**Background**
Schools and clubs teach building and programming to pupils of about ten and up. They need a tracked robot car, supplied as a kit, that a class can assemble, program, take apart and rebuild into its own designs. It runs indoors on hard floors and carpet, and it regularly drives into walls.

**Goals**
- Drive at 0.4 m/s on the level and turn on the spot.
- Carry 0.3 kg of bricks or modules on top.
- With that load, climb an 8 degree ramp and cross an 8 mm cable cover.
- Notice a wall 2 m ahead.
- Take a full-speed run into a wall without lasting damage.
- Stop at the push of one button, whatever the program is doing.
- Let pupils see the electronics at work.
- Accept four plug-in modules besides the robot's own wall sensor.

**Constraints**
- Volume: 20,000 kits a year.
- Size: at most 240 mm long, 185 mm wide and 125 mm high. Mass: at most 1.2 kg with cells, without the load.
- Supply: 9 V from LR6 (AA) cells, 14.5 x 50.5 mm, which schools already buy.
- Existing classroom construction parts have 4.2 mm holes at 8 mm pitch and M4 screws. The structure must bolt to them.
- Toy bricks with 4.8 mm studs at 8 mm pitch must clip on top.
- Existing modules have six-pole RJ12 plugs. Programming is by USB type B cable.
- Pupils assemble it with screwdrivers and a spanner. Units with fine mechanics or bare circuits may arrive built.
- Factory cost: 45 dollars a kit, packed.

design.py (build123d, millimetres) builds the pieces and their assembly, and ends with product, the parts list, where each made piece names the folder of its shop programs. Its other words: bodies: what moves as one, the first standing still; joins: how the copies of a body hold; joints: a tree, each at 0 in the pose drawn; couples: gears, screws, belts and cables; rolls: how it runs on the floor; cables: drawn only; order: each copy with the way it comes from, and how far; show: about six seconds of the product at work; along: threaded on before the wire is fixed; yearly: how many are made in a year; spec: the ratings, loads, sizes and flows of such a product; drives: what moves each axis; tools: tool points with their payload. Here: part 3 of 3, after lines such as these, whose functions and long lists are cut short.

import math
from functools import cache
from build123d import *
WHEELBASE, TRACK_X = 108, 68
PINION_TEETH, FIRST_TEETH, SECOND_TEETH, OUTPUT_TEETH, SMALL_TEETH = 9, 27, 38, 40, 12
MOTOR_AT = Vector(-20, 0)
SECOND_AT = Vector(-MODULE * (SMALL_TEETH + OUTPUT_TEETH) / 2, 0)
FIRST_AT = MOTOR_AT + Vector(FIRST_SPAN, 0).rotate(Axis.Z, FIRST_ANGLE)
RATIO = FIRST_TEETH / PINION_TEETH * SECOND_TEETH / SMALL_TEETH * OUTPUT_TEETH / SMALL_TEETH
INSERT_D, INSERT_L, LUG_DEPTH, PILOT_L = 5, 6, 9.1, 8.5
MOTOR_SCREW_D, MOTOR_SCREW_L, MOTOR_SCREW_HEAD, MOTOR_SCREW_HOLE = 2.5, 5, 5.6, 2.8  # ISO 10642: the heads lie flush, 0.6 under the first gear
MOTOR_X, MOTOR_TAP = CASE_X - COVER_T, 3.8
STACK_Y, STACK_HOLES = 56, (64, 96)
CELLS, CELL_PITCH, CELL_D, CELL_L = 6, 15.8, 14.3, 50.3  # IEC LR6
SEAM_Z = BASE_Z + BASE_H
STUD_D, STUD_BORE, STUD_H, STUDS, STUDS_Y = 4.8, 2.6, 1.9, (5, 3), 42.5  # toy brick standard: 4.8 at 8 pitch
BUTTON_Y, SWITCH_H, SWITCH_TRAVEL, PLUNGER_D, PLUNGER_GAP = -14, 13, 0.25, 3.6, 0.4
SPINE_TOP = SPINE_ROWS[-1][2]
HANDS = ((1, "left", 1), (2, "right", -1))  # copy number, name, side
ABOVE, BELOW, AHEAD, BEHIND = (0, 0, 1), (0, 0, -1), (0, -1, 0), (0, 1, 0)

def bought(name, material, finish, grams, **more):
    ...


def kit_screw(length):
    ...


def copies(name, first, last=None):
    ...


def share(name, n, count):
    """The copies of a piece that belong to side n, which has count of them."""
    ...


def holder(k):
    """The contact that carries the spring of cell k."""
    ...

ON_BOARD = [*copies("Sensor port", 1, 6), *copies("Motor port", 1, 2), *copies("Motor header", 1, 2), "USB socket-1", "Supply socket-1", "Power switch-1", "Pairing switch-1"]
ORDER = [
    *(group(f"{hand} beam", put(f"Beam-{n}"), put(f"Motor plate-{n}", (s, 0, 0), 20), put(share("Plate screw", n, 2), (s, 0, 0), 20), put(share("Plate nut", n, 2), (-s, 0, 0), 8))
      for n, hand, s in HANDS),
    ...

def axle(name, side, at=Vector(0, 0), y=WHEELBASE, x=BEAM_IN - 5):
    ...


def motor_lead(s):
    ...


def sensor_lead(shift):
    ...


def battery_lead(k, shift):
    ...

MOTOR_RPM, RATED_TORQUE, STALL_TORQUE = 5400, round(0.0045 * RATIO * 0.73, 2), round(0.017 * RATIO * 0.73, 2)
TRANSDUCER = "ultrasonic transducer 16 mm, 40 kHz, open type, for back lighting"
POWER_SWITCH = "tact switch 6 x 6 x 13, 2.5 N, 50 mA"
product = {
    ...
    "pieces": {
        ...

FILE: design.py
        **{name: {"bought": f"INSERT M4x{INSERT_L}"} for name in ("Side insert", "Top insert")},
        "Cell": {"bought": "CELL AA", "grams": 23},
        "Cell fuse": bought("resettable strap fuse (PTC) 1.75 A hold, 15 V, taped", "nickel", "nickel", 0.3),
        "Grommet": bought("strain relief grommet for a 5 mm hole", "rubber", "black rubber", 0.2),
        "Sensor port": bought("RJ12 jack 6P6C, side entry, 1.5 A", "PBT-GF30", "#26272b plastic", 2.2),
        "Motor port": bought("RJ12 jack 6P6C, side entry, 1.5 A, orange", "PBT-GF30", "#f0481c plastic", 2.2),
        "Sensor jack": bought("RJ12 jack 6P6C, top entry, surface mount with two anchor tabs, 1.5 A", "PBT-GF30", "#26272b plastic", 2),
        "Modular plug": bought("RJ12 plug 6P6C", "PC", "clear", 1),
        "Motor header": bought("JST S6B-PH-K header, 2 A", "PA6", "white plastic", 0.5),
        "Encoder header": bought("JST B6B-PH-K header, 2 A", "PA6", "white plastic", 0.4),
        "Motor plug": bought("JST PHR-6 plug, 2 A", "PA6", "white plastic", 0.4),
        "USB socket": bought("USB type B socket, side entry", "brass C260", "nickel", 3.5),
        "Supply socket": bought("DC socket 3.5 x 1.35, 3 A", "PBT-GF30", "black plastic", 0.9),
        "Supply plug": bought("angled DC plug 3.5 x 1.35, 3 A", "PVC", "black plastic", 2),
        "Power switch": bought(POWER_SWITCH, "PA6", "black plastic", 0.3),
        "Switch stem": bought(POWER_SWITCH, "PA6", "black plastic", 0.1),
        "Pairing switch": bought("tact switch 6 x 6, side push, 50 mA", "PA6", "black plastic", 0.4),
        "Transducer": bought(TRANSDUCER, "aluminium 5052-H32", "chrome", 1.5),
        "Transducer cone": bought(TRANSDUCER, "PC", "#4f8fe0 translucent plastic", 0.6),
        "Transducer gauze": bought(TRANSDUCER, "PA6", "#a8c8ff clear", 0.01),
        "Wheel screw": {"bought": "ISO7045 M3x8"},  # with a locking patch on its thread, as the motor screws are
        "Motor screw": {"bought": f"ISO10642 M{MOTOR_SCREW_D}x{MOTOR_SCREW_L}"},
        **{name: {"bought": "TAPPING 2.2x9.5"} for name in ("Case screw", "Shell screw")},
        **{f"{name} screw": kit_screw(length) for length, names in ((9, ("Gearmotor", "Nose", "Sensor", "Spoiler")), (15, ("Deck", "Bracket", "Plate", "Bumper")), (20, ("Fender",)), (42, ("Axle", "Stack"))) for name in names},
        **{f"{name} nut": {"bought": "ISO4032 M4"} for name in ("Axle", "Deck", "Bracket", "Plate", "Bumper", "Nose", "Sensor", "Spoiler")},
        "Stack nut": {"bought": "CLINCH M4"},
        "Lock nut": {"bought": "ISO10511 M4"},
        "Thrust washer": {"bought": "ISO7089 M4"},
    },
    "bodies": {
        "frame": ["Deck-1"],
        "switch stem": ["Switch stem-1"],
        **{f"{hand} {body}": [f"{name}-{n}" for name in names] for n, hand, s in HANDS for body, names in (
            ("drive", ("Drive wheel", "Wheel screw", "Output shaft", "Output gear", "Shaft clip")), ("second gear", ("Second gear",)), ("first gear", ("First gear",)),
            ("rotor", ("Motor rotor", "Pinion", "Magnet disc")), ("idler", ("Idler wheel",)))},
    },
    "joins": [
        *(join for n, hand, s in HANDS for join in (
            *([name, f"{hand.title()} gear case-1", "press"] for name in share("Side insert", n, 2) + share("Top insert", n, 2) + share("Gear pin", n, 2) + [f"Outer bush-{n}"]),
            [f"Inner bush-{n}", f"{hand.title()} gear cover-1", "press"], [f"Output gear-{n}", f"Output shaft-{n}", "press"],
            [f"Pinion-{n}", f"Motor rotor-{n}", "press"], [f"Magnet disc-{n}", f"Motor rotor-{n}", "press"], [f"Encoder cap-{n}", f"Motor stator-{n}", "press"],
            [f"Encoder board-{n}", f"Motor stator-{n}", "solder"], [f"Encoder header-{n}", f"Encoder board-{n}", "solder"],
            [f"Motor plug-{n}", f"Encoder header-{n}", "press"], [f"Motor plug-{n + 2}", f"Motor header-{n}", "press"], [f"Transducer-{n}", "Sensor board-1", "solder"])),
        *([name, "Controller board-1", "solder"] for name in ON_BOARD),
        *([f"Cell spring-{k + 1}", holder(k), "solder"] for k in range(CELLS)),
        *([name, "Battery tray-1", "snap"] for name in copies("Link contact", 1, CELLS - 1) + copies("End contact", 1, 2)),
        *([name, "Deck-1", "press"] for name in copies("Stack nut", 1, 4)),
        ["Cell fuse-1", "End contact-1", "solder"], ["Sensor jack-1", "Sensor board-1", "solder"], ["Modular plug-1", "Sensor jack-1", "snap"], ["Modular plug-2", "Sensor port-2", "snap"], ["Supply plug-1", "Supply socket-1", "press"],
    ],
    "joints": [joint for n, hand, s in HANDS for joint in (
        axle(f"{hand} drive", s, x=TRACK_X), axle(f"{hand} idler", s, y=0, x=TRACK_X), axle(f"{hand} second gear", s, SECOND_AT),
        axle(f"{hand} first gear", s, FIRST_AT), axle(f"{hand} rotor", s, MOTOR_AT, x=MOTOR_X))]
    + [{"name": "switch", "type": "slide", "on": "frame", "moves": "switch stem", "at": (0, STACK_Y + BUTTON_Y, SEAM_Z + 3.6), "axis": ABOVE, "range": (-SWITCH_TRAVEL, 0)}],
    "couples": [couple for n, hand, s in HANDS for couple in (
        {"follows": f"{hand} second gear", "drive": f"{hand} drive", "ratio": -OUTPUT_TEETH / SMALL_TEETH, "between": [f"Second gear-{n}", f"Output gear-{n}"]},
        {"follows": f"{hand} first gear", "drive": f"{hand} second gear", "ratio": -SECOND_TEETH / SMALL_TEETH, "between": [f"First gear-{n}", f"Second gear-{n}"]},
        {"follows": f"{hand} rotor", "drive": f"{hand} first gear", "ratio": -FIRST_TEETH / PINION_TEETH, "between": [f"Pinion-{n}", f"First gear-{n}"]},
        {"follows": f"{hand} idler", "drive": f"{hand} drive", "between": [f"Idler wheel-{n}", f"Drive wheel-{n}"], "belt": f"Track-{n}"})],
    "drives": [{"joint": f"{hand} drive", "by": [f"Motor stator-{n}", f"Motor rotor-{n}"], "rated": RATED_TORQUE, "peak": STALL_TORQUE, "speed": round(MOTOR_RPM * 6 / RATIO), "brake": False} for n, hand, s in HANDS],
    "tools": [{"on": "Controller shell-1", "at": (0, STACK_Y + STUDS_Y, SEAM_Z + SPINE_TOP), "payload_kg": 0.3}],
    # The wheels roll on the lower runs of the tracks, and these lie on the floor
    "rolls": {"along": AHEAD, "wheels": [[f"{hand} {joint}", f"{joint.title()} wheel-{n}"] for n, hand, s in HANDS for joint in ("drive", "idler")]},
    # Rails: 9 V from six AA cells, through the box's 1.75 A strap fuse, the battery lead, the board's 2.6 A fuse and the main transistor, 2.7 A for the seconds that both motors may stall;
    #   5 V, 1 A from a step-down converter for processor, lamps and ports; 3.3 V, 20 mA from a linear regulator for the radio.
    #   USB feeds the 5 V rail alone, through a 0.5 A fuse and a diode; a diode before the converter keeps it off the motors.
    # Motors: 1.2 A each at stall, from the two halves of the rear TB6612 (3.2 A peak), by two cores of each motor lead on 2 A plugs. The bridge brakes by shorting.
    #   A resettable fuse on each encoder board (0.35 A hold, 0.75 A trip) carries the rated 0.32 A and cuts a jammed motor off.
    # Encoders: two Hall latches a motor on 9 V, by the other four cores, to the processor's interrupt pins.
    # Stop: the button under the shell's tongue toggles a flip-flop that opens the main transistor, whatever the program does; that cuts both bridges.
    "cables": [motor_lead(1), motor_lead(-1), sensor_lead(-1.25), sensor_lead(1.25), battery_lead(0, 0.6), battery_lead(-1, -0.6)],
    "order": ORDER,
    "show": [{"move": {"switch": -SWITCH_TRAVEL}, "seconds": 0.2}, {"move": {"switch": 0}, "seconds": 0.2}, {"light": True, "seconds": 0.6},
             {"move": {"roll": 400}, "seconds": 2.4}, {"move": {"roll": 0}, "seconds": 2.4}],
    "spec": {"grams": 1050,
             "size": [None, 166, None], "volts": 9, "loads": [{"joint": f"{hand} drive", "newton_metres": STALL_TORQUE} for n, hand, s in HANDS]},
}
